A rental firm hires out heavy robots to car-body plants and foundries for weeks or months at a time. It needs a floor-mounted six-axis arm that carries castings, grippers and spot-welding guns. Each unit changes site several times a year, by fork truck or crane. It meets weld spatter, long shifts and collisions, and site fitters repair it. Its layout on the next site is never known in advance, so it must serve the whole circle round its base. The controller stands in a separate cabinet. Price matters, but downtime matters as much: this is a middle-priced machine.

The maker machines, cuts gears, works sheet metal, welds, paints and assembles. It buys castings, forgings, mouldings, extrusions, heat treatment, drives and electrical parts.

| Need | Target or limit |
|---|---|
| Volume | 300 a year |
| Load | 220 kg, centred up to 150 mm ahead of the tool face and 200 mm off its axis |
| Reach to wrist centre | 2,660 mm |
| Holding | full load anywhere in reach, without time limit |
| Turn about the base | 360° |
| Speed | three main axes 90°/s, wrist axes 130°/s |
| Repeatability | ±0.1 mm |
| Runaway at full load and speed | each main axis stopped mechanically, main structure reusable |
| Mass without cabinet | at most 1,450 kg |
| Base with handling gear | within 1,000 × 1,200 mm |
| Fork blades | up to 160 × 60 mm |
| Supply | 400 V three-phase, 8 kW |
| Surroundings | 0 to 45 °C; wrist IP67 |
| Customer's wires to the upper arm | at least 24, inside the arm |
| Tool face | ISO 9409-1-160-11-M12 |
| Existing floor plates | eight M24, at (±240, ±236) and (±203, ±348) mm from the turning axis |

The designer's answer:

**What 220 kg asks of each joint**

The load weighs 2,158 N. I put the tool face 220 mm from the wrist centre, so the load's centre lies up to √(370² + 200²) = 421 mm from it. That is 0.91 kN m across the wrist and 0.43 kN m about the tool axis.

For reach I set the shoulder 295 mm from the turning axis, the lower arm at 1,105 mm, and the forearm at 1,272 mm, 230 mm above the elbow. With the lower arm 76° forward, 295 + 1,105 sin 76° + √(1,272² + 230²) = 2,660 mm.

At the elbow the load pulls at up to 1.71 m, or 3.7 kN m. Forearm and wrist, about 170 kg centred near 1 m, add 1.7. That makes about 5.4 kN m, before the elbow housing's own weight, which hangs slightly ahead of its axis.

At the shoulder the sum reaches about 12.2 kN m with the load at the wrist centre, and 0.9 more with the load at its full offset. A cycloidal reducer that fits the shoulder is rated at 7.0 kN m, so J2 needs help. A counterweight on a 0.5 m lever would need about 1.2 t to supply the missing 6 kN m, and the arm would break its mass limit. I choose a nitrogen spring between the turret's rear and a crank pin on the arm's hub. Fully forward it pushes 47 kN on 172 mm, or 8.1 kN m, and leaves about 5. Through the rest of the forward travel I estimate under 6.

**Where the motors go**

A parallel link would keep the elbow's motor low, but its bars limit folding and overhead reach, and they are exposed to knocks. I use an open chain with a one-sided lower arm.

The wrist motors could sit behind the elbow and drive through concentric shafts. That saves weight at the far end, but needs long shafts in the forearm and bevel gears at the wrist, which add play. Carrying the J5 and J6 motors in the wrist costs 11.5 kg at 0.93 m and 6.5 kg at about 1.3 m: under 0.2 kN m of the elbow's 5.8. I accept that.

A J5 motor on its own axis would stand some 200 mm outside the fork. I lay it across the fork's root, 340 mm back, and bridge the distance with two idlers.

At 85% efficiency the continuous torques are:

- **J1:** 35 N m × 176.3 gives 5.2 kN m; the reducer limits it to 3.9. The stretched arm, with the load at the wrist centre, has about 3,470 kg m². The 9.75 kN m peak would bring it to 102°/s in 0.63 s if the motor held that torque up to full speed.
- **J2:** 48 × 171 gives 7.0 kN m.
- **J3:** 48 × 159 gives 6.5; the reducer allows 5.8.
- **J4, J5, J6:** 1.40, 1.54 and 0.66 kN m.

The J2 and J3 motors hold weight all day. At 16 kPa in the air gap, a rotor 112 mm across and 180 long gives π/2 × 0.112² × 0.18 × 16,000 = 57 N m, above the 48 rated.

The reducers' own bearings carry the links, helped at J5 by a ball bearing in the fork's other cheek, except at J4. There a crossed roller ring of 160 × 295 × 35 takes the forearm's 4 kN m tilt; it is rated for 11.8 running. It also centres the reducer's carrier. The price is a bench job: the reducer's case must be set true within 0.01 mm before tightening.

**Castings, gears and plate**

At 300 a year, patterns for sand castings pay, while welded boxes of these shapes would need many jigs and much straightening. Base, turret, lower arm, elbow, forearm tube and wrist body are ductile iron, cored hollow, with 3 mm left on machined seats. The lower arm's walls are mostly 10 mm, and 20 where it necks down beside the balancer. The tube is 163 mm outside and 146 inside at its thin end; about 2.7 kN m there gives only 18 MPa, so it is stiff rather than highly stressed. Fork and wrist covers are A356 aluminium, because their weight hangs at the far end.

Gears are 16MnCr5, hobbed and case-hardened, with ground bores or seats. Flat covers are laser-cut S235, and the fork loops 18 mm S355 of a grade for cold bending. The balancer's pins are tempered 42CrMo4: 47 kN at 57 mm bends the 56 mm hollow shank with 2.7 kN m, or 160 MPa.

**A full circle, and an end to it**

A fixed J1 stop 40 mm wide and a 42 mm peg would take about 16° out of the circle at a 300 mm radius. I let the stop swing 25° each way between two cheeks, so the peg can pass the half-turn from either side. A J1 pinion of 23 teeth would let the arm reach 120°/s; with the load at its full offset, about 4,000 kg m² would then bring 8.7 kJ. With 20 teeth on a wheel of 99 it makes 102°/s, and a runaway brings ½ × 4,000 × 1.78² = 6.3 kJ, or 5.5 with the load at the wrist centre. The S355 dog bends and absorbs about 8.1 kJ, then is replaced. I estimate local yielding of about 1% in the iron round it.

J2 and J3 have polyurethane buffers. A J2 buffer takes about 1 kJ, but full speed brings about 5. J3's front buffer is only 12 mm thick, because the folded wrist comes close to the lower arm; it takes about 0.17 kJ, enough for teaching speed. The rest depends on the controller's safe limits. Larger buffers would cost travel. J2 and J3 therefore need crush blocks behind their buffers, replaced after a runaway; their stroke must end before the gas spring bottoms or the folded wrist strikes the lower arm, so it has to be worked out and may cost reach. The model that follows has neither these blocks nor the joint locks that repair needs; both hold up its release.

**Cables through the joints**

The J1 motor stands beside the axis, which leaves a 98 mm bore for thirteen leads. They lie in a loose turn at the foot of the base and rise through the bore, so 180° twists 1.6 m of cable by 112° per metre. Two loops, gripped at both ends, pass shoulder and elbow in the open, where spatter can reach them. The wrist's four leads coil four turns in the forearm. The customer gets 32 wires to a socket on the elbow, and a slot is left there for hoses.

Motors, reducers, bearings, seals, gas spring, connectors and buffers are bought.

**Building and mending**

The base starts on a stand that leaves it open from below, because the J1 carrier's screws, the cable sleeve and the tray go in there. The turret with its J1 reducer follows, then the J2 drive and the lower arm. J4's drive and the elbow are built on the bench. The tube follows, then the wrist and its tool flange. The balancer goes on uncharged and is filled in place. Reamed hole pairs take a gauge that finds each axis's zero. The main motors come off from outside with four screws, but their brakes come with them, so the arm must first be held against both its weight and the balancer. Bolted locks across shoulder and elbow must do that, sized for both. Their pose, seats and screws still have to be worked out, and until then changing a J2 or J3 motor on site is **missed**. One long screw frees the dog's pivot.

Four fork loops and four lifting eyes serve transport. The loops' windows are 206 × 78 mm. When only two loops lift, each carries 6.3 kN. Bars 18 mm deep in 15 mm S235 would then reach about their yield strength; these are at least 26 deep and 18 thick, which brings 235 × 15/18 × (18/26)² = 94 MPa. The foot is loaded harder, because the blades lift 85 mm outside its middle and twist it too: about 110 MPa of bending and 60 of shear at its outer screw make √(110² + 3 × 60²) = 151 MPa, over two fifths of what S355 bears.

**Check against the brief**

- Volume: suits patterns and machined castings. Price: not costed.
- Load: wrist torques met, with 0.91 kN m against 1.40 at J4 and 1.54 at J5, and 0.43 against 0.66 at J6. The tilt on the reducers' own bearings isn't shown; it has to be worked out against their maker's ratings, and tested at J6. J3 is to be tested: it has at most 0.4 kN m in hand, on estimated masses, and the elbow housing takes part of that. The sum must first be redone with weighed castings; if it passes 5.8, the forearm has to be lightened.
- Reach: 2,660 mm as drawn, with none to spare. To be checked once J2's crush blocks are sized, since each degree of forward travel they take costs about 5 mm.
- Holding: ahead, met at J2 by estimate; J3 as under load. Over backwards J2 needs about 7.9 kN m with the load at the wrist centre, and up to 0.9 more at its full offset, which its drive gives for short spells only. So after 10 s the controller sets J2's brake, which bears 80 N m against 8.8 kN m / 171 = 51: met at J2 with the brake set.
- Turn: met, ±180°.
- Speed: met by gearing; the slowest main axis makes 102°/s, the slowest wrist axis 150. With the full load far out it is to be tested: lifting at the elbow at 90°/s takes 5.4 kN m × 1.57 / 0.85 = 10 kW from a 7.5 kW motor, so for short moves only.
- Repeatability: to be tested.
- Runaway: J1 to be tested with the motor still driving against the dog, since the iron round it yields in spots. With the load at its full offset the arm brings 6.3 kJ against the dog's 8.1, but a motor still driving adds to that through some 10° of bending. Its own peak, 88 N m × 176.3 × 0.85 = 13.2 kN m, would add up to 2.3 kJ, more than the 1.8 in hand. So its drive's current limit must be set to the 65 N m that the reducer allows, which makes 9.75 × 0.175 = 1.7 kJ, nearly all that is in hand. That is too little on estimates, so the dog and the iron behind it must be resized before release. **J2 and J3 missed** at full speed.
- Mass: met. I specify 1,150 kg; my link estimates add up to nearer 1,290, so it must be weighed.
- Base: met, 878 × 1,084 mm over sockets and loops.
- Fork blades: size met. A lift of 1,290 kg on only two loops brings their steel to a little under half of its yield strength by estimate, and is to be tested with twice that load.
- Crane: **missed** when a four-leg sling hangs on two eyes. At 45° an M16 eye bears 500 kg, so two bear 1,000 of the 1,290. M20 eyes must replace them, with threads and bosses to suit.
- Supply: 400 V met; 8 kW **missed** at peaks, since that lift at the elbow alone takes 10. Either the controller caps the power, which holds the lift to 8 × 0.85 / 5.4 = 1.26 rad/s or 72°/s at best, or the buyer allows short peaks. The mean over a working cycle is to be worked out and tested.
- Temperature and wrist IP67: to be tested. O-rings, lip seals and gaskets close the wrist.
- Customer's wires: number met, 32. **Missed** on running inside the arm, because the loops at shoulder and elbow are open. Taking them inside needs hollow reducers at both joints; would the buyer accept sleeves against spatter instead?
- Tool face and floor plates: met. Eleven M12 threads and a 12 mm dowel hole share the 160 mm circle, and eight 26 mm holes at (±240, ±236) and (±203, ±348) mm take the M24 anchors.

design.py (build123d, millimetres) builds the pieces and their assembly, and ends with product, the parts list, where each made piece names the folder of its shop programs. Its other words: bodies: what moves as one, the first standing still; joins: how the copies of a body hold; joints: a tree, each at 0 in the pose drawn; stops: copies that meet at the end of a range; loops: pins that close a linkage; couples: gears, screws, belts and cables; followers: pushed along until they touch; cables: drawn only; order: each copy with the way it comes from, and how far; show: about six seconds of the product at work; stands: false if it is held, hung or bolted down; mounted: what a wall, door or bench holds; pushed: stays until it is moved on; carries: the load of its use; yearly: how many are made in a year; spec: the ratings, loads, sizes and flows of such a product; drives: what moves each axis; tools: tool points with their payload. Part 1 of 5:

FILE: design.py
"""Six-axis industrial arm, 220 kg at 2660 mm: cast iron links, cycloidal reducers, a gas balancer and a wrist with its own motors."""

import math
from collections import namedtuple
from functools import cache

from build123d import *


# ---------------------------------------------------------------- axes
J2_OUT, J2_UP = 295, 665  # shoulder axis from the column axis and the floor
ARM_L = 1105  # shoulder to elbow
ELBOW_UP = 230  # forearm axis above the elbow axis
FOREARM_L = 1272  # elbow to wrist centre
FLANGE_OUT = 220  # wrist centre to tool face
LEAN, RISE = 20, 24
J2_FORWARD, J2_BACK = 76, 60  # travel from upright
J3_DOWN, J3_UP = 78, 165  # travel from square to the lower arm

SHOULDER = Pos(J2_OUT, 0, J2_UP)
ARM = SHOULDER * Rot(0, -LEAN, 0)  # z along the lower arm
FORE = Pos((ARM * Pos(0, 0, ARM_L)).position) * Rot(0, -RISE, 0) * Pos(0, 0, ELBOW_UP)  # x along the forearm
WRIST = FORE * Pos(FOREARM_L, 0, 0)
FLOOR = Location()

STOCK = 3  # machining allowance on castings
BLEND = 8  # radius where two forms of a casting meet
PLAY, TIGHT = (0.04, 0.1), 0.02  # of a spigot up to 100 and above; interference of a bearing ring or pin
GASKET, SQUEEZED = 1, 0.8  # flat gaskets, free and fitted
DOWEL, GAUGE = (8, 20), (6, 8)  # dowels, and the holes for the mastering gauge

# ---------------------------------------------------------------- features
PITCH = {3: 0.5, 4: 0.7, 5: 0.8, 6: 1, 8: 1.25, 10: 1.5, 12: 1.75, 16: 2, 20: 2.5, 24: 3}
CLEAR = {3: 3.4, 4: 4.5, 5: 5.5, 6: 6.6, 8: 9, 10: 11, 12: 13.5, 16: 17.5, 20: 22}
HEAD = {3: 5.5, 4: 7, 5: 8.5, 6: 10, 8: 13, 10: 16, 12: 18, 16: 24, 20: 30}
BUTTON = {4: (7.6, 2.2), 5: (9.5, 2.75), 6: (10.5, 3.3), 8: (14, 4.4), 12: (21, 6.6)}
KEY = {3: 2.5, 4: 3, 5: 4, 6: 5, 8: 6, 10: 8, 12: 10, 16: 14, 20: 17}
WAYS = {"+x": (1, 0, 0), "-x": (-1, 0, 0), "+y": (0, 1, 0), "-y": (0, -1, 0), "+z": (0, 0, 1), "-z": (0, 0, -1)}
CENTRE = ((0, 0),)
UP = (Align.CENTER, Align.CENTER, Align.MIN)
DOWN = (Align.CENTER, Align.CENTER, Align.MAX)
OVER = Rot(180, 0, 0)

# Each stands on "at", whose z points toward the tool or the screw heads.
Screws = namedtuple("Screws", "at points size length grip standard", defaults=("ISO4762",))
Holes = namedtuple("Holes", "at points d depth tap thread ream fine", defaults=(0, 0, False, 0))  # fine: a pitch that isn't the coarse one
Seat = namedtuple("Seat", "at d height core lead points", defaults=(0, 0, CENTRE))  # round floor or bore; core: what is open already
Pad = namedtuple("Pad", "at length width height corner points", defaults=(10, CENTRE))
Notch = namedtuple("Notch", "at d height points turns")  # a counterbore that is open to one side
Turned = namedtuple("Turned", "outside inside lead", defaults=((), 0.5))  # corners as (diameter, z)


def spigot(bore):
    return bore - PLAY[bore > 100]


def facing(way, x=0, y=0, z=0):
    return Plane((x, y, z), (0, 1, 0) if way[1] == "x" else (1, 0, 0), WAYS[way]).location


def polar(r, angle):
    return r * math.cos(math.radians(angle)), r * math.sin(math.radians(angle))


def ring(pcd, count, start=None):
    return tuple(polar(pcd / 2, (180 / count if start is None else start) + 360 * k / count) for k in range(count))


def clusters(*rows):
    """Three groups of screws, one for each pillar of a reducer's carrier; a row is (pitch circle, count, degrees apart)."""
    return tuple(polar(pcd / 2, 120 * g + (k - (count - 1) / 2) * step) for g in range(3) for pcd, count, step in rows for k in range(count))


def grid(xs, ys):
    return tuple((x, y) for x in xs for y in ys)


def threaded(at, points, size, engaged):
    thread = math.ceil(engaged + 2 * PITCH[size])
    return Holes(at, points, round(size - PITCH[size], 2), math.ceil(thread + 2 * PITCH[size]), size, thread)


def clearance(s):
    return Holes(s.at, s.points, CLEAR[s.size], s.grip + 1)


def tapped(s):
    return threaded(s.at * Pos(0, 0, -s.grip), s.points, s.size, s.length - s.grip)


def dowel_hole(at):
    return Holes(at, CENTRE, DOWEL[0], DOWEL[1] / 2 + 2, ream=True)


def gauge_hole(at):
    """One of a pair across a joint: the two pins of a mastering gauge drop in only where that axis stands at its zero"""
    return Holes(at, CENTRE, *GAUGE, ream=True)


def radial(centre, angle, r, along):
    """A place on a cylinder about the z axis of centre, looking outward."""
    return centre * Rot(0, 0, angle) * facing("+x", r, 0, along)


def counterbore(s, height):
    return Seat(s.at, HEAD[s.size] + 2, height, points=s.points)


def within(place, *features):
    """The features of a link, seen from a piece that stands at place."""
    return [f._replace(at=place.inverse() * f.at) for f in features]


def spots(f):
    return [f.at * Pos(x, y) * Rot(0, 0, turn) for (x, y), turn in zip(f.points, getattr(f, "turns", [0] * len(f.points)))]


def spun(points, arcs=()):
    """A solid of revolution about z from (radius, z) corners; arcs: (corner number, radius)."""
    with BuildPart() as part:
        with BuildSketch(Plane.XZ) as section:
            with BuildLine():
                Polyline(*points, close=True)
            make_face()
            for k, radius in arcs:
                fillet(section.vertices().sort_by_distance((*points[k], 0))[0], radius)
        revolve(axis=Axis.Z)
    return part.part


def cutter(f):
    """The room that a hole, seat, notch or pad takes out."""
    if isinstance(f, Holes):
        mouth = [(f.tap / 2, 0), (f.tap / 2, -f.thread), (f.d / 2, -f.thread)] if f.tap else [(f.d / 2, 0)]
        return spun([(0, 0), *mouth, (f.d / 2, -f.depth), (0, -f.depth - 0.3 * f.d)])
    if isinstance(f, Seat):
        mouth = [(f.d / 2, f.height - f.lead), (f.d / 2 + f.lead, f.height)] if f.lead else [(f.d / 2, f.height)]
        return spun([(0, 0), (f.d / 2, 0), *mouth, (0, f.height)])
    with BuildPart() as room:
        with BuildSketch():
            if isinstance(f, Notch):
                SlotCenterPoint((f.d / 2, 0), (f.d, 0), f.d)
            else:
                RectangleRounded(f.length, f.width, f.corner)
        extrude(amount=f.height)
    return room.part


def cutters(features):
    return [place * shape for f in features for shape in [cutter(f)] for place in spots(f)]


def rod(axis, centre, d, start, end, edge=0):
    """A cylinder along x, y or z; centre: its other two coordinates."""
    at = [*centre]
    at.insert("xyz".index(axis), start)
    corners = [(0, 0), (d / 2, 0), (d / 2, end - start), (0, end - start)]
    return facing("+" + axis, *at) * spun(corners, [(1, edge), (2, edge)] if edge else ())


def block(xs, ys, zs, edge=0, along=None):
    """A box between limits, with all edges rounded, or those along one axis."""
    with BuildPart() as part:
        with Locations((sum(xs) / 2, sum(ys) / 2, sum(zs) / 2)):
            Box(*(abs(b - a) for a, b in (xs, ys, zs)))
        if edge:
            fillet(part.edges().filter_by(along) if along else part.edges(), edge)
    return part.part


def lofted(axis, rows, wall=0):
    """A smooth body through rounded rectangles across x, y or z; a row is (place, two limits, two limits, corner radius)."""
    with BuildPart() as part:
        for at, a0, a1, b0, b1, corner in rows:
            origin = [(a0 + a1) / 2, (b0 + b1) / 2]
            origin.insert("xyz".index(axis), at)
            with BuildSketch(Plane(facing("+" + axis, *origin))):
                RectangleRounded(a1 - a0 - 2 * wall, b1 - b0 - 2 * wall, max(corner - wall, 4))
        loft()
    return part.part


def chamfered(corners, lead, side):
    """A turned profile as (radius, z), with its square outer edges broken; side: 1 outside, -1 in a bore."""
    points = [Vector(d / 2, z) for d, z in corners]
    if not points:
        return []
    path, out = [points[0] - Vector(side, 0), *points, points[-1] - Vector(side, 0)], []
    for a, b, c in zip(path, path[1:], path[2:]):
        before, after = (b - a).normalized(), (c - b).normalized()
        out += [b - before * lead, b + after * lead] if side * before.cross(after).Z > 0.99 else [b]
    return [(p.X, p.Y) for p in out]


def steps(start, *rows):
    """Corners of a stepped profile; a row is (diameter, where it ends)."""
    return tuple(p for (d, end), begin in zip(rows, [start, *(r[1] for r in rows)]) for p in ((d, begin), (d, end)))


def turned(t):
    outside = chamfered(t.outside, t.lead, 1)
    inside = chamfered(t.inside, t.lead, -1) or [(0, outside[0][1]), (0, outside[-1][1])]
    return spun(outside + inside[::-1])


# ---------------------------------------------------------------- gears
Gear = namedtuple("Gear", "module teeth start end")  # teeth between two heights of the blank
BACKLASH = 0.12  # taken off each tooth


def pitch_d(g):
    return g.module * g.teeth


def tip_d(g):
    return g.module * (g.teeth + 2)


def tooth_gaps(g):
    """The gaps of a 20 degree involute gear; a tooth stands on the x axis."""
    pitch, base, root, tip = pitch_d(g) / 2, pitch_d(g) / 2 * math.cos(math.radians(20)), pitch_d(g) / 2 - 1.25 * g.module, tip_d(g) / 2 + 0.3
    involute = lambda r: math.tan(a := math.acos(min(base / r, 1))) - a
    half = lambda r: math.degrees((math.pi * g.module / 2 + BACKLASH) / (2 * pitch) - involute(pitch) + involute(r))
    foot = max(base, root)
    radii = [foot + (tip - foot) * k / 4 for k in range(5)]
    with BuildPart() as gap:
        with BuildSketch(Plane.XY.offset(g.start - 0.5)):
            with BuildLine():
                for side in (1, -1):
                    Spline(*[polar(r, side * half(r)) for r in radii])
                floor = [polar(r, side * half(r)) for side in (1, -1) for r in ([foot, root] if foot > root else [root])[::side]]
                Polyline(*floor)
                Line(polar(tip, half(tip)), polar(tip, -half(tip)))
            make_face()
        extrude(amount=g.end - g.start + 1)
    return [Rot(0, 0, (k + 0.5) * 360 / g.teeth) * gap.part for k in range(g.teeth)]


def meshing(place, gear, other_place, other):
    """Turns a gear at place about its axis until it meshes with the other one."""
    bearing = lambda frame, target: math.degrees(math.atan2((p := (frame.inverse() * target).position).Y, p.X))
    same = 1 if Plane(place).z_dir.dot(Plane(other_place).z_dir) > 0 else -1
    phase = bearing(other_place, place) * other.teeth / 360
    return place * Rot(0, 0, (bearing(place, other_place) + (same * phase - 0.5) * 360 / gear.teeth) % (360 / gear.teeth))


# ---------------------------------------------------------------- servo motors (bought)
# z = 0 is the flange face and the shaft points to +z. Shaft and key to DIN 748 and DIN 6885. Each has its own shaft seal. Insides
Motor = namedtuple("Motor", "frame length pilot pilot_h pcd screw flange shaft shaft_l key key_l end_screw")
MAIN = Motor(180, 310, 114.3, 4, 200, 12, 20, 35, 79, (10, 8, 5, 3.3), 56, 12)  # 5.5 kW, J1
STRONG = MAIN._replace(length=330)  # 7.5 kW, J2 and J3
MEDIUM = Motor(130, 200, 110, 6, 145, 8, 12, 22, 58, (6, 6, 3.5, 2.8), 40, 8)  # 2.4 kW, J4 and J5
SMALL = Motor(100, 180, 80, 3, 115, 6, 10, 19, 45, (6, 6, 3.5, 2.8), 28, 6)  # 1.5 kW, J6
# Two diameters; then, behind the flange's face, the far and the near end of the stack, the brake, the encoder and the housing's two rooms
Inside = namedtuple("Inside", "stator_d rotor_d stack brake encoder room cap_room")
STRONG_INSIDE = Inside(162, 112, (-220, -40), (-269, -233), (-320, -296), (-276, -28), (-325, -292))  # these two hold the arm up all day, so their stack fills the frame
Plug = namedtuple("Plug", "d length thread engaged pitch")
MOTOR_PLUGS = {MEDIUM: Plug(26, 60, 23, 10, 1), SMALL: Plug(20, 45, 17, 8, 1)}  # circular connectors M23 and M17
CORD = 2  # O-rings; their grooves squeeze them by a fifth


def o_ring_groove(bore):
    return spun([(bore / 2 - 0.3, 0), (bore / 2 + CORD + 0.5, 0), (bore / 2 + CORD + 0.5, -0.8 * CORD), (bore / 2 - 0.3, -0.8 * CORD)])


@cache
def make_o_ring(bore):
    with BuildPart() as seal:
        Torus((bore + CORD) / 2, CORD / 2)
    return seal.part


IN_GROOVE, GLAND_DEPTH = Pos(0, 0, -0.3 * CORD), 0.8 * CORD


def gland(face, bore, core=0):
    """The recess for an O-ring round the mouth of a bore; the flange of what sits in the bore closes it."""
    return Seat(face * Pos(0, 0, -GLAND_DEPTH), bore + 4 * CORD, GLAND_DEPTH, core)


def motor_o_ring(m):
    return round(m.pilot + 6)


def shaft_shoulder(m):
    """It stands proud of the housing's pilot, so that a gear drawn against it runs clear."""
    return m.pilot_h + 1.5


def motor_inside(m):
    if m == STRONG:
        return STRONG_INSIDE
    return Inside(0.82 * m.frame, 0.5 * m.frame, *[(-a * m.length, -b * m.length) for a, b in ((0.56, 0.12), (0.71, 0.6), (0.94, 0.84), (0.73, 0.09), (0.96, 0.82))])


def motor_sockets(m):
    """The mouths of the angled power and encoder sockets: on the side of the large motors, on the rear of the small ones."""
    if m.frame == MAIN.frame:
        return [Pos(side * 24, m.frame / 2 + 12, -k * m.length) for side, k in ((1, 0.62), (-1, 0.72))]
    clear = MOTOR_PLUGS[m].d / 2 + 2  # the plugs lie beside the encoder, where they have room in the fork and the wrist body
    return [facing("+y", side * round(0.26 * m.frame + clear), -8, -0.86 * m.length - clear) for side in (1, -1)]


@cache
def make_motor_housing(m):
    half, neck = m.frame / 2, -0.86 * m.length
    with BuildPart() as housing:
        with BuildSketch() as flange:
            Rectangle(m.frame, m.frame)
            chamfer(flange.vertices(), 0.08 * m.frame)
        extrude(amount=-m.flange)
        with BuildSketch(Plane.XY.offset(-m.flange)):
            RectangleRounded(m.frame - 4, m.frame - 4, 0.1 * m.frame)
            with PolarLocations(m.pcd / 2 + half / 2, 4, 45):  # channels for the screws and their key
                SlotCenterToCenter(half, HEAD[m.screw] + 5, mode=Mode.SUBTRACT)
        extrude(amount=neck + m.flange)
        with BuildSketch(Plane.XY.offset(-0.12 * m.length)):  # cooling flutes
            with PolarLocations(half - 2, 4):
                with GridLocations(1, 0.17 * m.frame, 1, 3):
                    Rectangle(5, 0.07 * m.frame)
        extrude(amount=-0.45 * m.length, mode=Mode.SUBTRACT)
        with BuildSketch(Plane.XY.offset(neck)):
            if m.frame == MAIN.frame:
                Rectangle(m.frame - 6, m.frame - 6)
                with GridLocations(m.frame, m.frame, 2, 2):
                    Circle(0.26 * m.frame, mode=Mode.SUBTRACT)
            else:
                Circle(0.26 * m.frame)
        extrude(amount=-m.length - neck)
        if m.frame != MAIN.frame:
            add(spun([(0.43 * m.frame, neck), (m.frame, neck), (m.frame, neck + 0.57 * m.frame)]), mode=Mode.SUBTRACT)
        else:
            with BuildSketch(Plane.XY.offset(-0.76 * m.length)):  # seam of the brake's housing
                Rectangle(m.frame, m.frame)
                RectangleRounded(m.frame - 8, m.frame - 8, 0.1 * m.frame, mode=Mode.SUBTRACT)
            extrude(amount=-2, mode=Mode.SUBTRACT)
            with Locations([(side * (half + 7), 0, -0.5 * m.length) for side in (1, -1)]):  # lifting eyes
                Torus(11, 4)
        add(turned(Turned(steps(-1, (spigot(m.pilot), m.pilot_h)))))
        for socket in motor_sockets(m):
            if m in MOTOR_PLUGS:
                (x, y, z), nose, engaged = socket.position, MOTOR_PLUGS[m].thread, MOTOR_PLUGS[m].engaged
                add(socket * turned(Turned(steps(-3 * engaged, (nose, 0)))))
                add(block((x - nose / 2 - 0.5, x + nose / 2 + 0.5), (y - 3 * engaged + 1, y - engaged - 2), (z, neck + 0.12 * m.frame), 3, Axis.Z))
            else:
                add(socket * turned(Turned(steps(-0.22 * m.frame, (0.18 * m.frame, -0.08 * m.frame), (0.14 * m.frame, 0)))))
        inside = motor_inside(m)
        bore, wide, slim, (rear, front), (cap, shield) = m.shaft / 2 + 3.2, inside.stator_d / 2, 0.22 * m.frame, inside.room, inside.cap_room
        room = [(bore, m.pilot_h), (bore, front), (wide, front), (wide, rear), (bore, rear), (bore, shield), (slim, shield), (slim, cap)]
        add(spun([(0, m.pilot_h), *room, (0, cap)]), mode=Mode.SUBTRACT)
        add(o_ring_groove(motor_o_ring(m)), mode=Mode.SUBTRACT)
        with PolarLocations(m.pcd / 2, 4, 45):
            Cylinder(CLEAR[m.screw] / 2, m.flange, align=DOWN, mode=Mode.SUBTRACT)
    return housing.part


@cache
def make_motor_plug(m):
    """Its coupling nut is screwed onto the socket whose mouth lies on z = 0."""
    d, length, thread_d, engaged, _ = MOTOR_PLUGS[m]
    with BuildPart() as plug:
        add(turned(Turned(steps(-engaged, (d + 1, 8), (d - 2, length - 10), (d - 5, length)))))
        Cylinder(thread_d / 2, engaged, align=DOWN, mode=Mode.SUBTRACT)
    return plug.part


@cache
def make_motor_stator(m):
    inside = motor_inside(m)
    start, end = inside.stack
    return turned(Turned(steps(start, (inside.stator_d, end)), steps(start, (inside.rotor_d + 1, end)), 2))


@cache
def make_motor_brake(m):
    inside = motor_inside(m)
    start, end = inside.brake
    return turned(Turned(steps(start, (inside.stator_d, end)), steps(start, (m.shaft + 7, end)), 1))


@cache
def make_motor_encoder(m):
    start, end = motor_inside(m).encoder
    return turned(Turned(steps(start, (0.44 * m.frame, end)), steps(start, (10.4, end))))


def key_seat(m):
    """The floor of the keyway, which looks to +x."""
    return Plane((m.shaft / 2 - m.key[2], 0, m.shaft_l - 4 - m.key_l / 2), (0, 0, 1), (1, 0, 0)).location


def shaft_end_hole(m):
    return threaded(Pos(0, 0, m.shaft_l), CENTRE, m.end_screw, 2.5 * m.end_screw)


def keyed_end(m):
    """Keyway and centre thread of a shaft end."""
    with BuildPart() as keyway:
        with BuildSketch():
            SlotOverall(m.key_l, m.key[0])
        extrude(amount=m.key[1])
    return [key_seat(m) * keyway.part, *cutters([shaft_end_hole(m)])]


@cache
def make_motor_rotor(m):
    inside = motor_inside(m)
    (start, end), journal = inside.stack, m.shaft + 6
    with BuildPart() as rotor:
        add(turned(Turned(steps(inside.encoder[0], (10, inside.cap_room[1]), (journal, start), (inside.rotor_d, end), (journal, shaft_shoulder(m)), (m.shaft - 0.02, m.shaft_l)))))
        add(keyed_end(m), mode=Mode.SUBTRACT)
    return rotor.part


@cache
def make_key(m):
    with BuildPart() as key:
        with BuildSketch():
            SlotOverall(m.key_l, m.key[0])
        extrude(amount=m.key[1])
        chamfer(key.edges().group_by(Axis.Z)[0] + key.edges().group_by(Axis.Z)[-1], 0.3)
    return key.part


def hub_keyway(m, start, end):
    return block((0, m.shaft / 2 + m.key[3]), (-m.key[0] / 2, m.key[0] / 2), (start, end))


def motor_screws(place, m):
    return Screws(place * Pos(0, 0, -m.flange) * OVER, ring(m.pcd, 4), m.screw, {12: 40, 8: 25, 6: 20}[m.screw], m.flange)


def motor_seat(place, m, core, wall):
    """Pilot bore and threads for the motor at place."""
    return [Seat(place * OVER * Pos(0, 0, -wall), m.pilot, wall, core, 1), tapped(motor_screws(place, m))]


# ---------------------------------------------------------------- cycloidal reducers (bought)
# z = 0 is the carrier's output face and the input lies toward +z. Sizes of the usual catalogue frames
Reducer = namedtuple("Reducer", "body flange front rear length carrier nose hollow case_holes case_screw out_holes out_screw ratio seal lip")  # lip: outside and width of the output seal
J1_RV = Reducer(366, 444, 103, 125, 135, 320, 12, 138, ring(406, 24), 12, clusters((270, 4, 16)), 16, 35.61, 150, (340, 12))
J2_RV = Reducer(344, 395, 40, 70, 155, 300, 18, 0, ring(371, 24), 12, clusters((236, 4, 15), (172, 2, 22)), 16, 171, 120, (320, 12))
J3_RV = Reducer(284, 325, 68, 98, 155, 244, 15, 0, ring(305, 24), 10, clusters((204, 5, 14), (150, 3, 19)), 12, 159, 100, (264, 10))
J4_RV = Reducer(210, 250, 51, 73, 105, 180, 6, 80, ring(232, 16), 8, clusters((136, 3, 20)), 12, 34.86, 95, (194, 8))
J5_RV = Reducer(200, 238, 52, 66, 72, 172, 6, 0, ring(222, 16), 8, clusters((132, 4, 15), (96, 1, 0)), 10, 65, 160, (186, 7))
J6_RV = Reducer(160, 190, 22, 42, 72, 138, 6, 0, ring(176, 16), 6, clusters((100, 2, 30)), 10, 81, 60, (150, 7))
CARRIER_DOWEL_ANGLE, WHEEL_PILOT_L = 39, 28
GEAR_DRIVEN = (J1_RV, J4_RV, J5_RV)  # the input runs in a bearing of its own; the others' sits on the motor's shaft
REAR_SEATED = (J1_RV, J2_RV, J3_RV, J6_RV)  # the flange bears with its rear face; the others with its front


def rv_input_d(r):
    return r.hollow - 2 if r.hollow else round(0.44 * r.body / 2)


def rv_crank_circle(r):
    return (0.62 if r.hollow else 0.5) * r.body / 2


def rv_ball_rows(r):
    """J4 has none: the forearm runs in a bearing of its own, and holds the carrier."""
    return [] if r is J4_RV else [Pos(0, 0, z) for z in (0.3 * r.length - rv_ball(r) - 1, 0.7 * r.length)]


def rv_dowel(r):
    """It stands on the carrier's outer screw circle, and lets the link go on one way only."""
    return Pos(*polar(math.hypot(*r.out_holes[0]), CARRIER_DOWEL_ANGLE))


def rv_discs(r):
    return [Pos(0, 0, k * r.length) for k in (0.31, 0.455)]


def rv_cranks(r):
    return [Pos(*polar(rv_crank_circle(r), 60 + 120 * k)) for k in range(3)]


def rv_case_o_ring(r):
    """Its bore, and its groove's place in the face that bears."""
    return r.body + 3, Pos(0, 0, r.rear) if r in REAR_SEATED else Pos(0, 0, r.front) * OVER


def rv_carrier_o_ring(r):
    """It lies between the grease and the screw holes that lead outside; at J5 these are blind, and it goes round them."""
    return r.seal, OVER


def rv_pillars(r, grow=0):
    with BuildSketch() as pillars:
        Circle(0.86 * r.carrier / 2 + grow)
        Circle(max(0.4 * r.body / 2, r.hollow / 2 + 14) - grow, mode=Mode.SUBTRACT)
        with PolarLocations(0, 3, 60):
            Polygon((grow * 2, 0), polar(r.body, -28 + grow / 2), polar(r.body, 28 - grow / 2), align=None, mode=Mode.SUBTRACT)
    return pillars.sketch


def rv_ball(r):
    return round(0.016 * r.body)


@cache
def make_rv_balls(r, play=0):
    with BuildPart() as row:
        Torus(r.carrier / 2 + 0.25, rv_ball(r) + play)
    return row.part


def make_rv_seal(r):
    return make_lip_seal(r.carrier, *r.lip)


def rv_input_balls_at(r):
    return Pos(0, 0, 0.7 * r.length)


@cache
def make_rv_input_balls(r, play=0):
    with BuildPart() as row:
        Torus(rv_input_d(r) / 2 + 0.4, 3 + play)
    return row.part


def rv_input_race(r):
    return rv_input_balls_at(r) * make_rv_input_balls(r, 0.05)


@cache
def make_rv_case(r):
    bore, groove = rv_case_o_ring(r)
    with BuildPart() as case:
        add(turned(Turned(steps(r.nose, (spigot(r.body), r.front), (spigot(r.flange), r.rear), (spigot(r.body), r.length)), steps(r.nose, (r.lip[0], r.nose + r.lip[1]), (r.carrier + 1, r.length)), 0.5)))
        for row in rv_ball_rows(r):
            add(row * make_rv_balls(r, 0.05), mode=Mode.SUBTRACT)
        add(groove * o_ring_groove(bore), mode=Mode.SUBTRACT)
        with Locations([(x, y, r.front) for x, y in r.case_holes]):
            Cylinder(CLEAR[r.case_screw] / 2, r.rear - r.front, align=UP, mode=Mode.SUBTRACT)
    return case.part


def rv_out_threads(r):
    return threaded(OVER, r.out_holes, r.out_screw, 1.6 * r.out_screw)


@cache
def make_rv_carrier(r):
    bore, groove = rv_carrier_o_ring(r)
    centre = r.hollow or rv_input_d(r) + 1
    with BuildPart() as carrier:
        add(turned(Turned(steps(0, (spigot(r.carrier), 0.3 * r.length)), lead=1)))
        extrude(rv_pillars(r), amount=0.7 * r.length)
        add(turned(Turned(steps(0.6 * r.length, (spigot(r.carrier), 0.8 * r.length)), lead=1)))
        with Locations((0, 0, 0 if r.hollow else 0.2 * r.length)):
            Cylinder(centre / 2, r.length, align=UP, mode=Mode.SUBTRACT)
        if r in GEAR_DRIVEN:
            add(rv_input_race(r), mode=Mode.SUBTRACT)
        else:  # way to the screw that holds the input gear
            Cylinder(0.04 * r.body, r.length, align=UP, mode=Mode.SUBTRACT)
        with Locations([place * Pos(0, 0, 0.15 * r.length) for place in rv_cranks(r)]):
            Cylinder(0.05 * r.body + 0.05, r.length, align=UP, mode=Mode.SUBTRACT)
        for row in rv_ball_rows(r):
            add(row * make_rv_balls(r, 0.05), mode=Mode.SUBTRACT)
        add([groove * o_ring_groove(bore), *cutters([dowel_hole(rv_dowel(r) * OVER)._replace(depth=DOWEL[1] / 2)])], mode=Mode.SUBTRACT)
        if r is J5_RV:  # bolted right through
            with Locations(r.out_holes):
                Cylinder(CLEAR[r.out_screw] / 2, r.length, align=UP, mode=Mode.SUBTRACT)
        else:
            add(cutters([rv_out_threads(r)]), mode=Mode.SUBTRACT)
    return carrier.part


@cache
def make_rv_disc(r):
    with BuildPart() as disc:  # lobes left off
        with BuildSketch():
            Circle(r.carrier / 2)
            Circle((r.hollow or rv_input_d(r)) / 2 + 3, mode=Mode.SUBTRACT)
            add(rv_pillars(r, 2), mode=Mode.SUBTRACT)
            with Locations(rv_cranks(r)):
                Circle(0.05 * r.body + 0.05, mode=Mode.SUBTRACT)
        extrude(amount=0.135 * r.length)
    return disc.part


@cache
def make_rv_crank(r):
    gear = 2 * rv_crank_circle(r) - rv_input_d(r) - 0.6  # its spur gear at the pitch circle
    return turned(Turned(steps(0.15 * r.length, (0.1 * r.body, 0.83 * r.length), (gear, 0.96 * r.length))))


def input_screw(place, m):
    """Draws an input gear against the end of the shaft of the motor at place."""
    return Screws(place * Pos(0, 0, m.shaft_l + 12), CENTRE, m.end_screw, {12: 35, 6: 25}[m.end_screw], 12)


@cache
def make_rv_motor_input(r, m, motor_face):
    """The input gear of a solid reducer, bored for the shaft of the motor whose flange lies at z = motor_face."""
    motor, end = Pos(0, 0, motor_face) * OVER, motor_face - shaft_shoulder(m) - 1
    with BuildPart() as gear:
        add(turned(Turned(steps(0.25 * r.length, (rv_input_d(r), end)))))
        add(motor * rod("z", (0, 0), m.shaft, 0, m.shaft_l), mode=Mode.SUBTRACT)
        add(motor * hub_keyway(m, 0, m.shaft_l), mode=Mode.SUBTRACT)
        add(cutters([clearance(input_screw(motor, m)), counterbore(input_screw(motor, m), motor_face)]), mode=Mode.SUBTRACT)
    return gear.part


@cache
def make_rv_shaft_input(r, m, face):
    """An input gear that ends like the shaft of a motor whose flange lies at z = face."""
    with BuildPart() as gear:
        add(turned(Turned(steps(0.25 * r.length, (rv_input_d(r), face + J5_WHEEL_HUB), (m.shaft - 0.02, face + m.shaft_l)))))
        add([rv_input_race(r), *(Pos(0, 0, face) * tool for tool in keyed_end(m))], mode=Mode.SUBTRACT)
    return gear.part


@cache
def make_rv_hollow_input(r, face, flange, pilot, bearing, bore, holes):
    """The centre gear of a hollow reducer, with a flange at z = face for the large wheel, and beyond that a journal for its second bearing."""
    shoulder = face + WHEEL_PILOT_L
    with BuildPart() as gear:
        add(turned(Turned(steps(0.35 * r.length, (rv_input_d(r), face - 14), (flange, face), (spigot(pilot), shoulder), (bearing[0] + TIGHT, shoulder + bearing[2])), steps(0.35 * r.length, (bore, shoulder + bearing[2])))))
        add([rv_input_race(r), *cutters([holes])], mode=Mode.SUBTRACT)
    return gear.part


def case_screws(place, r, length):
    face = Pos(0, 0, r.front) * OVER if r in REAR_SEATED else Pos(0, 0, r.rear)
    return Screws(place * face, r.case_holes, r.case_screw, length, r.rear - r.front)


def carrier_screws(place, r, length, grip):
    return Screws(place * OVER * Pos(0, 0, grip), r.out_holes, r.out_screw, length, grip)


# ---------------------------------------------------------------- other standard parts
@cache
def make_screw(standard, size, length):
    with BuildPart() as screw:
        Cylinder(size / 2, length, align=DOWN)
        chamfer(screw.edges().group_by(Axis.Z)[0], min(0.12 * size, 0.6))
        if standard == "ISO7380":
            d, height = BUTTON[size]
            add(spun([(0, 0), (d / 2, 0), (d / 2, 0.15 * height), (0.4 * d, 0.65 * height), (0.22 * d, height), (0, height)]))
        else:
            d, height = HEAD[size], size
            add(spun([(0, 0), (d / 2, 0), (d / 2, 0.9 * height), (0.44 * d, height), (0, height)]))
        with BuildSketch(Plane.XY.offset(height)):
            RegularPolygon(KEY[size] / 2 * (0.75 if standard == "ISO7380" else 1), 6, major_radius=False)
        extrude(amount=-0.55 * height, mode=Mode.SUBTRACT)
    return screw.part


def screws(frame, *sets):
    return [frame * place * make_screw(s.standard, s.size, s.length) for s in sets for place in spots(s)]


@cache
def make_ring(bore, outside, width, lead=0.3):
    """A washer, bush or bearing ring."""
    return turned(Turned(steps(0, (outside, width)), steps(0, (bore, width)), lead))


def make_inner_ring(bore, outside, width):
    return make_ring(bore, bore + 0.4 * (outside - bore), width)


def make_outer_ring(bore, outside, width):
    return make_ring(bore + 0.4 * (outside - bore) + 0.2, outside, width)


@cache
def make_dowel(d, length):
    return turned(Turned(steps(0, (d, length)), lead=0.1 * d))


DIAMOND_HEAD, DIAMOND_PLAY = (6.6, 11), 0.04  # the diagonals of its rhombus, and its play across the lands


@cache
def make_diamond_pin(d, length):
    """Its lower half is relieved to two lands on the y axis: it turns a link true, and leaves the centring to the spigot."""
    (narrow, wide), head = DIAMOND_HEAD, length / 2
    with BuildPart() as pin:
        add(turned(Turned(steps(0, (d - DIAMOND_PLAY, head)) + steps(head + 0.5, (d + TIGHT, length)), lead=0.1 * d)))
        with BuildSketch():
            Circle(d)
            Polygon((narrow / 2, 0), (0, wide / 2), (-narrow / 2, 0), (0, -wide / 2), mode=Mode.SUBTRACT)
        extrude(amount=head, mode=Mode.SUBTRACT)
    return pin.part


RUBBER_TIGHT = 0.3  # oversize of a seal's rubber jacket, DIN 3760


@cache
def make_lip_seal(shaft, outside, width):
    """DIN 3760 form A; the air side lies on z = 0."""
    r, h = shaft / 2, (outside + RUBBER_TIGHT - shaft) / 2
    case = [(0.93, 0), (1, 0.1), (1, 0.9), (0.93, 1), (0.76, 1), (0.72, 0.95), (0.72, 0.28)]
    lip = [(0.3, 0.28), (0.25, 0.42), (0.36, 0.6), (0.36, 0.88), (0.23, 0.95), (0, 0.72), (0.2, 0.28), (0.22, 0)]
    return spun([(r + a * h, b * width) for a, b in case] + [(r - PLAY[1] / 2 + a * width, b * width) for a, b in lip])


@cache
def make_sealing_cap(d, width):
    """A rubber-covered steel cup, pressed into a bore; its closed side lies on z = 0."""
    r = (d + RUBBER_TIGHT) / 2
    return spun([(0, 0), (r, 0), (r, width - 0.5), (r - 0.5, width), (r - 2, width), (r - 2, 1.5), (0, 1.5)])


def cord_grip(body, leads):
    """A split rubber grip with a hole along z for each lead (x, y, diameter). It is larger than its seat, which squeezes it onto them."""
    with BuildPart() as grip:
        add(body)
        for x, y, d in leads:
            with Locations((x, y)):
                Cylinder(d / 2, 100, mode=Mode.SUBTRACT)
    return grip.part


@cache
def make_circlip(groove, band, thick):
    """DIN 471 on a shaft (band above 0) or DIN 472 in a bore."""
    with BuildPart() as clip:
        with BuildSketch():
            Circle(max(groove / 2, groove / 2 + band))
            Circle(min(groove / 2, groove / 2 + band), mode=Mode.SUBTRACT)
            Rectangle(0.16 * groove, groove, align=(Align.CENTER, Align.MAX), mode=Mode.SUBTRACT)
        extrude(amount=thick)
    return clip.part


PLUG_D, PLUG_PITCH, PLUG_L, PLUG_COLLAR = 12, 1.5, 12, 17  # screw plug DIN 908 M12 x 1.5
DRAIN_D, DRAIN_L = 16, 10


@cache
def make_grease_plug():
    with BuildPart() as plug:
        add(turned(Turned(steps(-PLUG_L, (PLUG_D, 0), (PLUG_COLLAR, 3)))))
        with BuildSketch(Plane.XY.offset(3)):
            RegularPolygon(3, 6, major_radius=False)
        extrude(amount=-7, mode=Mode.SUBTRACT)
    return plug.part


def make_drain_plug():  # DIN 906, which seals in its thread; its taper is left off
    with BuildPart() as plug:
        add(turned(Turned(steps(-DRAIN_L, (DRAIN_D, 0)))))
        with BuildSketch():
            RegularPolygon(4, 6, major_radius=False)
        extrude(amount=-5, mode=Mode.SUBTRACT)
    return plug.part


def plug_hole(at, depth, size=PLUG_D):
    return Holes(at, CENTRE, size - PLUG_PITCH, depth, size, min(depth - 4, 22), fine=PLUG_PITCH)


def grease_port(at, depth, sunk=STOCK + 1):
    return [Seat(at, PLUG_COLLAR + 3, sunk), plug_hole(at, depth)]


EYE_D, EYE_L = 16, 27  # DIN 580


@cache
def make_eye_bolt():
    with BuildPart() as bolt:
        add(spun([(0, -EYE_L), (EYE_D / 2 - 1, -EYE_L), (EYE_D / 2, 1 - EYE_L), (EYE_D / 2, 0), (17.5, 0), (17.5, 5), (4, 12), (0, 12)]))
        with Locations(Location((0, 0, 30.5), (90, 0, 0))):
            Torus(24.5, 7)
    return bolt.part


# A loaded forearm that is let down presses its buffer with 9 MPa; the drive's peak torque and the loaded arm's weight press one of J2 with 40 MPa
BUFFER_D, BUFFER_H, BUFFER_STUD = 60, 40, (10, 20)
FLAT_BUFFER_H, FLAT_BUFFER_HEAD = 12, 6  # a short-stroke buffer, and the low head of its stud


@cache
def make_buffer(height=BUFFER_H, head=BUFFER_STUD[0]):
    size, length = BUFFER_STUD
    with BuildPart() as buffer:
        add(spun([(0, -length), (size / 2, -length), (size / 2, 0), (BUFFER_D / 2, 0), (BUFFER_D / 2, height), (HEAD[size] / 2, height), (HEAD[size] / 2, head), (0, head)], [(4, 5), (5, 2)]))
        with BuildSketch(Plane.XY.offset(head)):  # the head of its stud lies deep in the middle
            RegularPolygon(KEY[size] / 2, 6, major_radius=False)
        extrude(amount=-size / 2, mode=Mode.SUBTRACT)
    return buffer.part


@cache
def make_standoff(size, flats, length, stud):
    with BuildPart() as post:
        with BuildSketch():
            RegularPolygon(flats / 2, 6, major_radius=False)
        extrude(amount=length)
        Cylinder(size / 2, stud, align=DOWN)
        with Locations((0, 0, length)):
            Cylinder(size / 2, min(2.5 * size, length - 2), align=DOWN, mode=Mode.SUBTRACT)
    return post.part


# ---------------------------------------------------------------- base
FOOT_X, FOOT_Y, FOOT_H = 312, 385, 50
PLATE_Z, PLATE_NOSE = (16, 36), (335, 235)
CORNER_FROM = (170, 172)
NECK_D, NECK_TOP, NECK_WALL = 458, 288, 15
FLARE = ((NECK_D / 2, 225), (244, 140), (270, 72), (308, PLATE_Z[1] - 2))
DECK_Z, DECK_T = 200, 30  # the face that carries the J1 reducer
BOX_END, BOX_HALF, BOX_Z, BOX_WALL = -500, 190, (22, 200), 12
SIDE_HALF, SIDE_FACE, SIDE_Z = 126, -290, (22, 164)
ANCHOR_D, ANCHORS = 26, grid((-240, 240), (-236, 236)) + grid((-203, 203), (-348, 348))  # for M24
EYES = [Pos(x, side * y, z) * Rot(0, 0, 90) for x, y, z in ((294, 244, FOOT_H), (-440, 188, 215)) for side in (1, -1)]
EYE_BOSS, EYE_BOSS_FOOT = 52, BOX_Z[0] + 6

LOOP_X, LOOP_T, LOOP_BEND = 327, 18, 27  # inner face, plate, inside radius
LOOP_Y, LOOP_Z, LOOP_BAR = (276, 542), (106, 238), 30  # any two loops carry the whole arm
LOOP_FOOT, LOOP_FOOT_W = 95, 180
LOOP_HOLES = ((-60, 28), (-60, 80))
LOOPS = {hand: [Rot(0, 0, turn) * Pos(LOOP_X, hand * LOOP_Y[0], FOOT_H) for turn in (0, 180)] for hand in (1, -1)}
LOOP_FEATURES = {hand: [Holes(Pos(0, 0, LOOP_T), tuple((x, hand * y) for x, y in LOOP_HOLES), CLEAR[16], LOOP_T + 1)] for hand in (1, -1)}
LOOP_SCREWS = [Screws(place * Pos(0, 0, LOOP_T), tuple((x, hand * y) for x, y in LOOP_HOLES), 16, 40, LOOP_T) for hand in (1, -1) for place in LOOPS[hand]]

DOG_X, DOG_Z, DOG_T, DOG_SWING = -425, 280, 40, 25
DOG_HUB, DOG_L, DOG_TIP, DOG_TAPER = 88, 172, 36, 13  # from the pivot to the centre of the tip; the angle between its flanks
DOG_PIVOT, DOG_FLOAT, PIVOT_SHANK, PIVOT_HEAD = 54, 0.4, (50, 76), (66, 8)
DOG_AT = Pos(DOG_X, 0, DOG_Z)
DOG_FLANK = Pos(DOG_L, 0) * Rot(0, 0, -DOG_TAPER / 2) * Pos(0, DOG_TIP / 2)  # where a flank leaves the tip
PIVOT_TOP = DOG_T + DOG_FLOAT + PIVOT_HEAD[1]
PIVOT_SCREW = Screws(DOG_AT * Pos(0, 0, PIVOT_TOP - 13), CENTRE, 12, 130, PIVOT_TOP - 13 + PIVOT_SHANK[1] + 1)
PIVOT = Turned(steps(-PIVOT_SHANK[1], (spigot(PIVOT_SHANK[0]), 0), (DOG_PIVOT - 0.1, DOG_T + DOG_FLOAT), (PIVOT_HEAD[0], PIVOT_TOP)), steps(-PIVOT_SHANK[1], (CLEAR[12], PIVOT_TOP - 13), (HEAD[12] + 2, PIVOT_TOP)))
DOG_BEARS, DOG_CHEEK_R = 54, 20  # from the pivot to where the dog meets a cheek, and the radius of a cheek's corners
CHEEK_CORNER = (DOG_AT * Rot(0, 0, DOG_SWING) * DOG_FLANK * Pos(DOG_BEARS - DOG_L - 2, DOG_CHEEK_R)).position
CHEEK_ROOT, CHEEK_TOP = ((0, 0), (24, 38), (-16, 38), (-42, 0)), 0.4  # the centres of a cheek's corners; its back slopes, and leaves that share at its top
TOWER_TOP, TOWER_LEAN, BOX_ROOF = DOG_Z - 10, 8, (-330, 30)

LID_T, PANEL_T = 3, 5
PANEL_AT = facing("-x", BOX_END, 0, sum(BOX_Z) / 2)
PANEL_SIZE = (2 * BOX_HALF - 16, 162)
PANEL_SCREWS = Screws(PANEL_AT * Pos(0, 0, PANEL_T), grid((-168, -56, 56, 168), (-70, 70)), 6, 16, PANEL_T)
LID_AT = facing("-y", 0, SIDE_FACE, 103)
LID_SIZE = (2 * SIDE_HALF - 8, 114)
LID_SCREWS = Screws(LID_AT * Pos(0, 0, LID_T), grid((-112, 112), (-46, 46)), 6, 16, LID_T, "ISO7380")

J1_AT = Pos(0, 0, DECK_Z)
J1_DRAIN_ANGLE, J1_GAUGE_ANGLE = 100, 255
J1_CARRIER_AT = J1_AT * Rot(0, 0, J1_DRAIN_ANGLE - 60)  # the drain passes between two groups of its screws
J1_CARRIER_SCREWS = carrier_screws(J1_CARRIER_AT, J1_RV, 50, DECK_T)
# Old grease leaves at the lowest point, between sleeve and carrier, through the deck; its plug stands at the deck's height
J1_DRAIN_R, J1_DRAIN_OUT = 63, 238
J1_DRAIN = radial(J1_AT, J1_DRAIN_ANGLE, J1_DRAIN_OUT, -DECK_T / 2)
DECK_UNDER = facing("-z", z=DECK_Z - DECK_T)
J1_SLEEVE_D, J1_SLEEVE_TOP = 110, 428
J1_SLEEVE_AT = Pos(0, 0, DECK_Z - DECK_T - 10)
J1_SLEEVE = Turned(steps(0, (152, 10), (spigot(J1_SLEEVE_D), J1_SLEEVE_TOP - J1_SLEEVE_AT.position.Z)), steps(0, (98, J1_SLEEVE_TOP - J1_SLEEVE_AT.position.Z)), 1.5)
J1_SLEEVE_SCREWS = Screws(J1_SLEEVE_AT * OVER, ring(134, 4), 6, 20, 10)

# The harness is gripped in the connector box and above the sleeve. Between them it lies in one loose turn on a tray and then rises,
# so that J1 twists 1.6 m of it, by 110 degrees a metre. Its leads as (x, y, diameter), power before encoder
BUNDLE = {
    "J1": ((8, 27, 14), (-7, 26, 8)), "J2": ((8, -27, 14), (-7, -26, 8)), "J3": ((0, 0, 14), (-14, 0, 8)), "J4": ((14, 0, 10), (12, 12, 7)),
    "J5": ((0, -14, 10), (-12, -12, 7)), "J6": ((12, -12, 7), (-12, 12, 6)), "user": ((0, 14, 11),),
}
ARM_LEADS = sum((leads for name, leads in BUNDLE.items() if name not in ("J1", "J2")), ())
DRUM_TOP, GRIP_D, GRIP_L = 415, 80, 18
STANDOFF, BRACKET_HOLES = (6, 10, 30, 10), ((-88, -25), (-88, 25))
PILLAR_X, HARNESS_Z = -270, 105
BRACKET_FEET = [facing("-x", PILLAR_X, 0, HARNESS_Z) * Rot(0, 0, 180), Pos(0, 0, DRUM_TOP)]
BRACKETS = [foot * Pos(0, 0, STANDOFF[2]) for foot in BRACKET_FEET]
BRACKET_SCREWS = [Screws(place * Pos(0, 0, LID_T), BRACKET_HOLES, 6, 12, LID_T) for place in BRACKETS]
GRIPS = [facing("+x", *BRACKETS[0].position), BRACKETS[1] * Pos(0, 0, LID_T) * Rot(0, 0, 90)]
TRAY_AT, TRAY_D, TRAY_PCD = facing("-z", z=PLATE_Z[0]), 556, 606
TRAY_SCREWS = Screws(TRAY_AT * Pos(0, 0, LID_T), ring(TRAY_PCD, 4, 20), 6, 12, LID_T, "ISO7380")

# Earth studs: one on the connector plate for the site's bonding lead, one under the deck for the supply's earth wire
EARTH_WASHER, LUG_TAIL = (5.3, 10, 0.6), 12
EARTHS = [PANEL_AT * Pos(146, 0, PANEL_T), DECK_UNDER * Pos(*polar(135, 240 - J1_DRAIN_ANGLE)) * Rot(0, 0, 90)]
EARTH_SCREWS = [Screws(place * Pos(0, 0, 1 + EARTH_WASHER[2]), CENTRE, 5, 8, 1 + EARTH_WASHER[2]) for place in EARTHS]

BASE_FEATURES = [
    Pad(facing("-z"), 180, 240, STOCK + 1, 32, grid((-245, 245), (-280, 280))),
    Seat(DECK_UNDER, 316, STOCK + 1, J1_SLEEVE_D - 2 * STOCK),
    gland(DECK_UNDER, J1_SLEEVE_D, J1_SLEEVE_D - 2 * STOCK),
    Seat(J1_AT, J1_RV.carrier, 7, J1_SLEEVE_D - 2 * STOCK, 1),
    Seat(J1_AT * Pos(0, 0, -DECK_T - 1), J1_SLEEVE_D, DECK_T + 1, J1_SLEEVE_D - 2 * STOCK, 1),
    Seat(Pos(0, 0, FOOT_H), 50, STOCK + 1, points=ANCHORS),
    Pad(Pos(0, 0, FOOT_H), 110, 130, STOCK + 1, points=grid((-283, 283), (-337, 337))),
    *[Seat(Pos(eye.position), 40, STOCK + 1) for eye in EYES],
    Seat(DOG_AT, DOG_HUB + 6, STOCK + 1, PIVOT_SHANK[0] - 2 * STOCK),
    Seat(DOG_AT * Pos(0, 0, -PIVOT_SHANK[1] - 1), PIVOT_SHANK[0], PIVOT_SHANK[1] + 1, lead=0.5),
    Pad(PANEL_AT, PANEL_SIZE[0] + 40, PANEL_SIZE[1] + 40, STOCK + 1),
    Pad(LID_AT * Pos(0, 3), LID_SIZE[0] + 24, LID_SIZE[1] + 16, 2 * STOCK),
    Holes(Pos(0, 0, FOOT_H), ANCHORS, ANCHOR_D, FOOT_H + 1),
    Holes(Pos(0, 0, PLATE_Z[1]), ((0, 345), (PLATE_NOSE[0] - 16, 0)), 12, PLATE_Z[1], ream=True),  # locating bores
    clearance(J1_CARRIER_SCREWS), tapped(J1_SLEEVE_SCREWS), tapped(PANEL_SCREWS), tapped(LID_SCREWS),
    *[tapped(s) for s in LOOP_SCREWS],
    *[threaded(eye, CENTRE, EYE_D, EYE_L) for eye in EYES],
    tapped(PIVOT_SCREW), tapped(TRAY_SCREWS), tapped(EARTH_SCREWS[1]), threaded(BRACKET_FEET[0], BRACKET_HOLES, STANDOFF[0], STANDOFF[3]),
    plug_hole(J1_DRAIN, J1_DRAIN_OUT - J1_DRAIN_R - 2, DRAIN_D), Holes(J1_AT, (polar(J1_DRAIN_R, J1_DRAIN_ANGLE),), 8, DECK_T / 2),
    dowel_hole(J1_CARRIER_AT * rv_dowel(J1_RV)), gauge_hole(radial(FLOOR, J1_GAUGE_ANGLE, NECK_D / 2, NECK_TOP - 18)),
    *[threaded(facing(way, eye.position.X, eye.position.Y + side * EYE_BOSS / 2, 116), CENTRE, 10, 12) for eye, way, side in zip(EYES[2:], ("+y", "-y"), (1, -1))],
]


def bell(wall, bottom, top):
    """The flared neck of the base, or the room in it."""
    with BuildPart() as part:
        with BuildSketch(Plane.XZ):
            with BuildLine():
                flare = Spline(*[(r - wall * k, z - wall * (k - 1)) for (r, z), k in zip(FLARE, (1, 1, 1.2, 1.7))], tangents=((0, -1), (1, -0.45)))
                Polyline(flare @ 1, ((flare @ 1).X, bottom), (0, bottom), (0, top), ((flare @ 0).X, top), flare @ 0)
            make_face()
        revolve(axis=Axis.Z)
    return Rot(0, 0, 180) * part.part


def padded(corners, radius):
    """A polygon with a rim of that radius round it."""
    with BuildSketch() as shape:
        Polygon(*corners, align=None)
        offset(amount=radius)
    return shape.sketch


def cheek_corners(side, share=1):
    return [(CHEEK_CORNER.X + share * x, side * (CHEEK_CORNER.Y + share * y)) for x, y in CHEEK_ROOT]


def dog_cheek(side):
    with BuildPart() as cheek:
        for z, share in ((TOWER_TOP - 6, 1), (DOG_Z + DOG_T, CHEEK_TOP)):
            with BuildSketch(Plane.XY.offset(z)):
                add(padded(cheek_corners(side, share), DOG_CHEEK_R))
        loft()
    return cheek.part


def dog_tower(foot, top, wall=0):
    """It carries the dog's pivot and both cheeks; with a wall, the room in it."""
    left, right = cheek_corners(1), cheek_corners(-1)
    with BuildPart() as tower:
        for z, lean in ((foot, TOWER_LEAN), (top, 0)):
            with BuildSketch(Plane.XY.offset(z)):
                add(padded([*left[1:], (DOG_X - DOG_HUB / 2 + DOG_CHEEK_R, 0), *right[:0:-1]], DOG_CHEEK_R + 4 + lean - wall))
        loft()
    return tower.part


@cache
def base_casting():
    with BuildPart() as base:
        with BuildSketch(Plane.XY.offset(PLATE_Z[0])) as plate:
            Rectangle(2 * FOOT_X - 8, 2 * FOOT_Y - 16)
            Rectangle(2 * PLATE_NOSE[0], 2 * PLATE_NOSE[1])
            fillet(plate.vertices(), 10)
        extrude(amount=PLATE_Z[1] - PLATE_Z[0])
        fillet(base.edges().group_by(Axis.Z)[-1], 5)
        for sx, sy in grid((1, -1), (1, -1)):  # feet
            add(block((sx * CORNER_FROM[0], sx * FOOT_X), (sy * CORNER_FROM[1], sy * FOOT_Y), (-STOCK, FOOT_H + STOCK), 16, Axis.Z))
        add(bell(0, PLATE_Z[0] + 4, NECK_TOP))
        fillet(base.edges(Select.NEW), BLEND)
        add(block((BOX_END - STOCK, -150), (-BOX_HALF, BOX_HALF), BOX_Z, 18, Axis.X))  # connector box
        add(block((-SIDE_HALF, SIDE_HALF), (SIDE_FACE - STOCK, -150), SIDE_Z, 12, Axis.Y))  # battery box
        fillet(base.edges(Select.NEW), BLEND)
        for eye in EYES[2:]:
            add(rod("z", (eye.position.X, eye.position.Y), EYE_BOSS, EYE_BOSS_FOOT, eye.position.Z + STOCK, 4))
            fillet(base.edges(Select.NEW), BLEND)
            add(rod("z", (-365, eye.position.Y), 40, EYE_BOSS_FOOT, BOX_Z[1] + 3, 8))
        add(dog_tower(BOX_Z[1] - 6, TOWER_TOP))
        fillet(base.edges(Select.NEW), BLEND)
        add([dog_cheek(side) for side in (1, -1)])
        fillet(base.edges(Select.NEW), BLEND)
        add(rod("z", (DOG_X, 0), DOG_HUB, TOWER_TOP - 6, DOG_Z + STOCK))
        add(J1_DRAIN * rod("z", (0, 0), 30, -14, 0, 3))
        room = bell(NECK_WALL, -10, NECK_TOP + 1)
        add(room - rod("z", (0, 0), 600, DECK_Z - DECK_T + 4, DECK_Z + 2), mode=Mode.SUBTRACT)
        add(rod("z", (0, 0), J1_RV.carrier + 24, DECK_Z, DECK_Z + 7))
        add(rod("z", (0, 0), 310, DECK_Z - DECK_T - STOCK, DECK_Z))
        add(rod("z", (0, 0), J1_SLEEVE_D - 2 * STOCK, 0, NECK_TOP), mode=Mode.SUBTRACT)
        inner = BOX_HALF - BOX_WALL - 4
        add([block((rear, -270), (-inner, inner), (BOX_Z[0] + BOX_WALL, BOX_Z[1] - roof), 12) for rear, roof in ((BOX_END + 22, BOX_ROOF[1]), (BOX_ROOF[0], BOX_WALL))], mode=Mode.SUBTRACT)
        add(block((BOX_END - 10, -150), (-inner + 22, inner - 22), (BOX_Z[0] + 30, BOX_Z[1] - 34), 12, Axis.X), mode=Mode.SUBTRACT)
        web = rod("z", (DOG_X, 0), DOG_HUB + 6, 0, DOG_Z) + block((BOX_END, BOX_ROOF[0]), (-14, 14), (0, DOG_Z))
        add([dog_tower(BOX_Z[1] - 50, TOWER_TOP - BOX_ROOF[1], 20) - web, DOG_AT * rod("z", (0, 0), PIVOT_SHANK[0] - 2 * STOCK, STOCK - PIVOT_SHANK[1], 20, 3)], mode=Mode.SUBTRACT)
        add(block((PILLAR_X, PILLAR_X + 22), (-BRACKET_HOLES[0][0] - 12, -BRACKET_HOLES[0][0] + 12), (BOX_Z[0] + 8, BOX_Z[1] - 20), 4, Axis.Z))  # pillar for the harness bracket
        add(block((-SIDE_HALF + 24, SIDE_HALF - 24), (SIDE_FACE - 10, -150), (SIDE_Z[0] + 34, SIDE_Z[1] - 14), 10, Axis.Y), mode=Mode.SUBTRACT)
    return base.part


def make_base():
    with BuildPart() as base:
        add(base_casting())
        add(cutters(BASE_FEATURES), mode=Mode.SUBTRACT)
    return base.part


def loop_outline(drop):
    """The upright of a fork loop, across and up; drop: where its leg ends."""
    width, low, high = LOOP_Y[1] - LOOP_Y[0], LOOP_Z[0] - FOOT_H, LOOP_Z[1] - FOOT_H
    with BuildSketch() as upright:
        Polygon((0, drop), (LOOP_FOOT_W, drop), (LOOP_FOOT_W, low), (width, low), (width, high), (0, high), align=None)
        fillet([v for v in upright.vertices() if v.Y > low - 1], 6)
        with Locations((width / 2, (low + high) / 2 + 1)):
            RectangleRounded(width - 2 * LOOP_BAR, high - low - 2 * LOOP_BAR + 6, 8, mode=Mode.SUBTRACT)
    return upright.sketch


def make_loop_left():
    with BuildPart() as loop:
        with BuildSketch(Plane.XZ) as bend:
            with BuildLine():
                FilletPolyline((-LOOP_FOOT, LOOP_T), (0, LOOP_T), (0, LOOP_T + LOOP_BEND + 1), radius=LOOP_BEND)
                FilletPolyline((-LOOP_FOOT, 0), (LOOP_T, 0), (LOOP_T, LOOP_T + LOOP_BEND + 1), radius=LOOP_BEND + LOOP_T)
                Line((-LOOP_FOOT, 0), (-LOOP_FOOT, LOOP_T))
                Line((0, LOOP_T + LOOP_BEND + 1), (LOOP_T, LOOP_T + LOOP_BEND + 1))
            make_face()
        extrude(amount=-LOOP_FOOT_W)
        extrude(Plane.YZ * loop_outline(LOOP_T + LOOP_BEND + 1), amount=LOOP_T, dir=(1, 0, 0))
        add(cutters(LOOP_FEATURES[1]), mode=Mode.SUBTRACT)
    return loop.part


def make_loop_right():
    with BuildPart() as loop:
        add(make_loop_left())
        mirror(about=Plane.XZ, mode=Mode.REPLACE)
    return loop.part


def dog_outline():
    flank = [(DOG_FLANK * Pos(x, 0)).position for x in (-DOG_L, 0)]
    with BuildSketch() as dog:
        Polygon(*[(p.X, -p.Y) for p in flank], *[(p.X, p.Y) for p in flank[::-1]], align=None)
        with Locations((DOG_L, 0)):
            Circle(DOG_TIP / 2)
        Circle(DOG_HUB / 2)
        fillet([v for v in dog.vertices() if 10 < v.X < DOG_HUB / 2], 20)
    return dog.sketch


DOG_FEATURES = [Seat(Pos(0, 0, -1), DOG_PIVOT, DOG_T + 1, lead=0.5)]


def make_stop_dog():
    with BuildPart() as dog:
        extrude(dog_outline(), amount=DOG_T)
        add(cutters(DOG_FEATURES), mode=Mode.SUBTRACT)
    return dog.part


def make_dog_pivot():
    return turned(PIVOT)


def tray_outline():
    with BuildSketch() as tray:
        Circle(TRAY_D / 2)
        for x, y in TRAY_SCREWS.points:
            SlotCenterPoint((0.9 * x, 0.9 * y), (x, y), 24)
        with Locations(TRAY_SCREWS.points):
            Circle(CLEAR[6] / 2, mode=Mode.SUBTRACT)
    return tray.sketch


def make_base_tray():
    with BuildPart() as tray:
        extrude(tray_outline(), amount=LID_T)
    return tray.part


def make_j1_sleeve():
    with BuildPart() as sleeve:
        add(turned(J1_SLEEVE))
        add(cutters(J1_SLEEVE_FEATURES), mode=Mode.SUBTRACT)
    return sleeve.part


J1_SLEEVE_FEATURES = within(J1_SLEEVE_AT, clearance(J1_SLEEVE_SCREWS))


def bracket_outline():
    with BuildSketch() as bracket:
        Circle(GRIP_D / 2 + 10)
        with Locations((-50, 0)):
            Rectangle(100, GRIP_D)
        fillet(bracket.vertices().group_by(Axis.X)[0], 10)
        Circle(GRIP_D / 2, mode=Mode.SUBTRACT)
        with Locations(BRACKET_HOLES):
            Circle(CLEAR[6] / 2, mode=Mode.SUBTRACT)
    return bracket.sketch


def make_harness_bracket():
    with BuildPart() as bracket:
        extrude(bracket_outline(), amount=LID_T)
    return bracket.part


@cache
def make_harness_grip():
    return cord_grip(turned(Turned(steps(4 - GRIP_L, (GRIP_D + 5, -LID_T), (GRIP_D + 2, 0), (GRIP_D + 8, 4)))), sum(BUNDLE.values(), ()))


# Sockets for the controller's cables, in housings of sizes 24B, 16B, 10B and 6B, so that no cable fits another's
Socket = namedtuple("Socket", "cut screws modules")  # the cut-out's length, the screws' spacing, and the poles of each module
POWER_SOCKET, WRIST_SOCKET = Socket(108, 130, (2, 2, 2, 2, 2, 12)), Socket(82, 103, (3, 3, 3, 12))
ENCODER_SOCKET, USER_SOCKET = Socket(60, 83, (17, 17, 17)), Socket(48, 70, (17, 17))
SOCKET_W, SOCKET_FLANGE, SOCKET_BACK, MODULE_PITCH = 35, 6, 22, 14.6
CONTACTS = {2: (5, 2, 16), 3: (4, 3, 10), 12: (1.6, 6, 5), 17: (1.6, 6, 5)}  # by a module's poles: a pin's diameter, how many in a row, their spacing
SOCKET_X = {POWER_SOCKET: -110, WRIST_SOCKET: -38, ENCODER_SOCKET: 34, USER_SOCKET: 106}
SOCKETS = {s: PANEL_AT * Pos(x, 0, PANEL_T) for s, x in SOCKET_X.items()}


def socket_screws(place, s, length=10):
    return Screws(place * Pos(0, 0, SOCKET_FLANGE), grid((-16, 16), (-s.screws / 2, s.screws / 2)), 4, length, SOCKET_FLANGE)


SOCKET_SCREWS = [socket_screws(place, s) for s, place in SOCKETS.items()]
PANEL_FEATURES = within(PANEL_AT, *[threaded(s.at * Pos(0, 0, -s.grip), s.points, s.size, PANEL_T) for s in SOCKET_SCREWS], tapped(EARTH_SCREWS[0]))


def panel_outline():
    with BuildSketch() as panel:
        RectangleRounded(*PANEL_SIZE, 10)
        for s, x in SOCKET_X.items():
            with Locations((x, 0)):
                RectangleRounded(SOCKET_W, s.cut, 2, mode=Mode.SUBTRACT)
        with Locations(PANEL_SCREWS.points):
            Circle(CLEAR[6] / 2, mode=Mode.SUBTRACT)
    return panel.sketch


def make_connector_plate():
    with BuildPart() as plate:
        extrude(panel_outline(), amount=PANEL_T)
        add(cutters(PANEL_FEATURES), mode=Mode.SUBTRACT)
    return plate.part
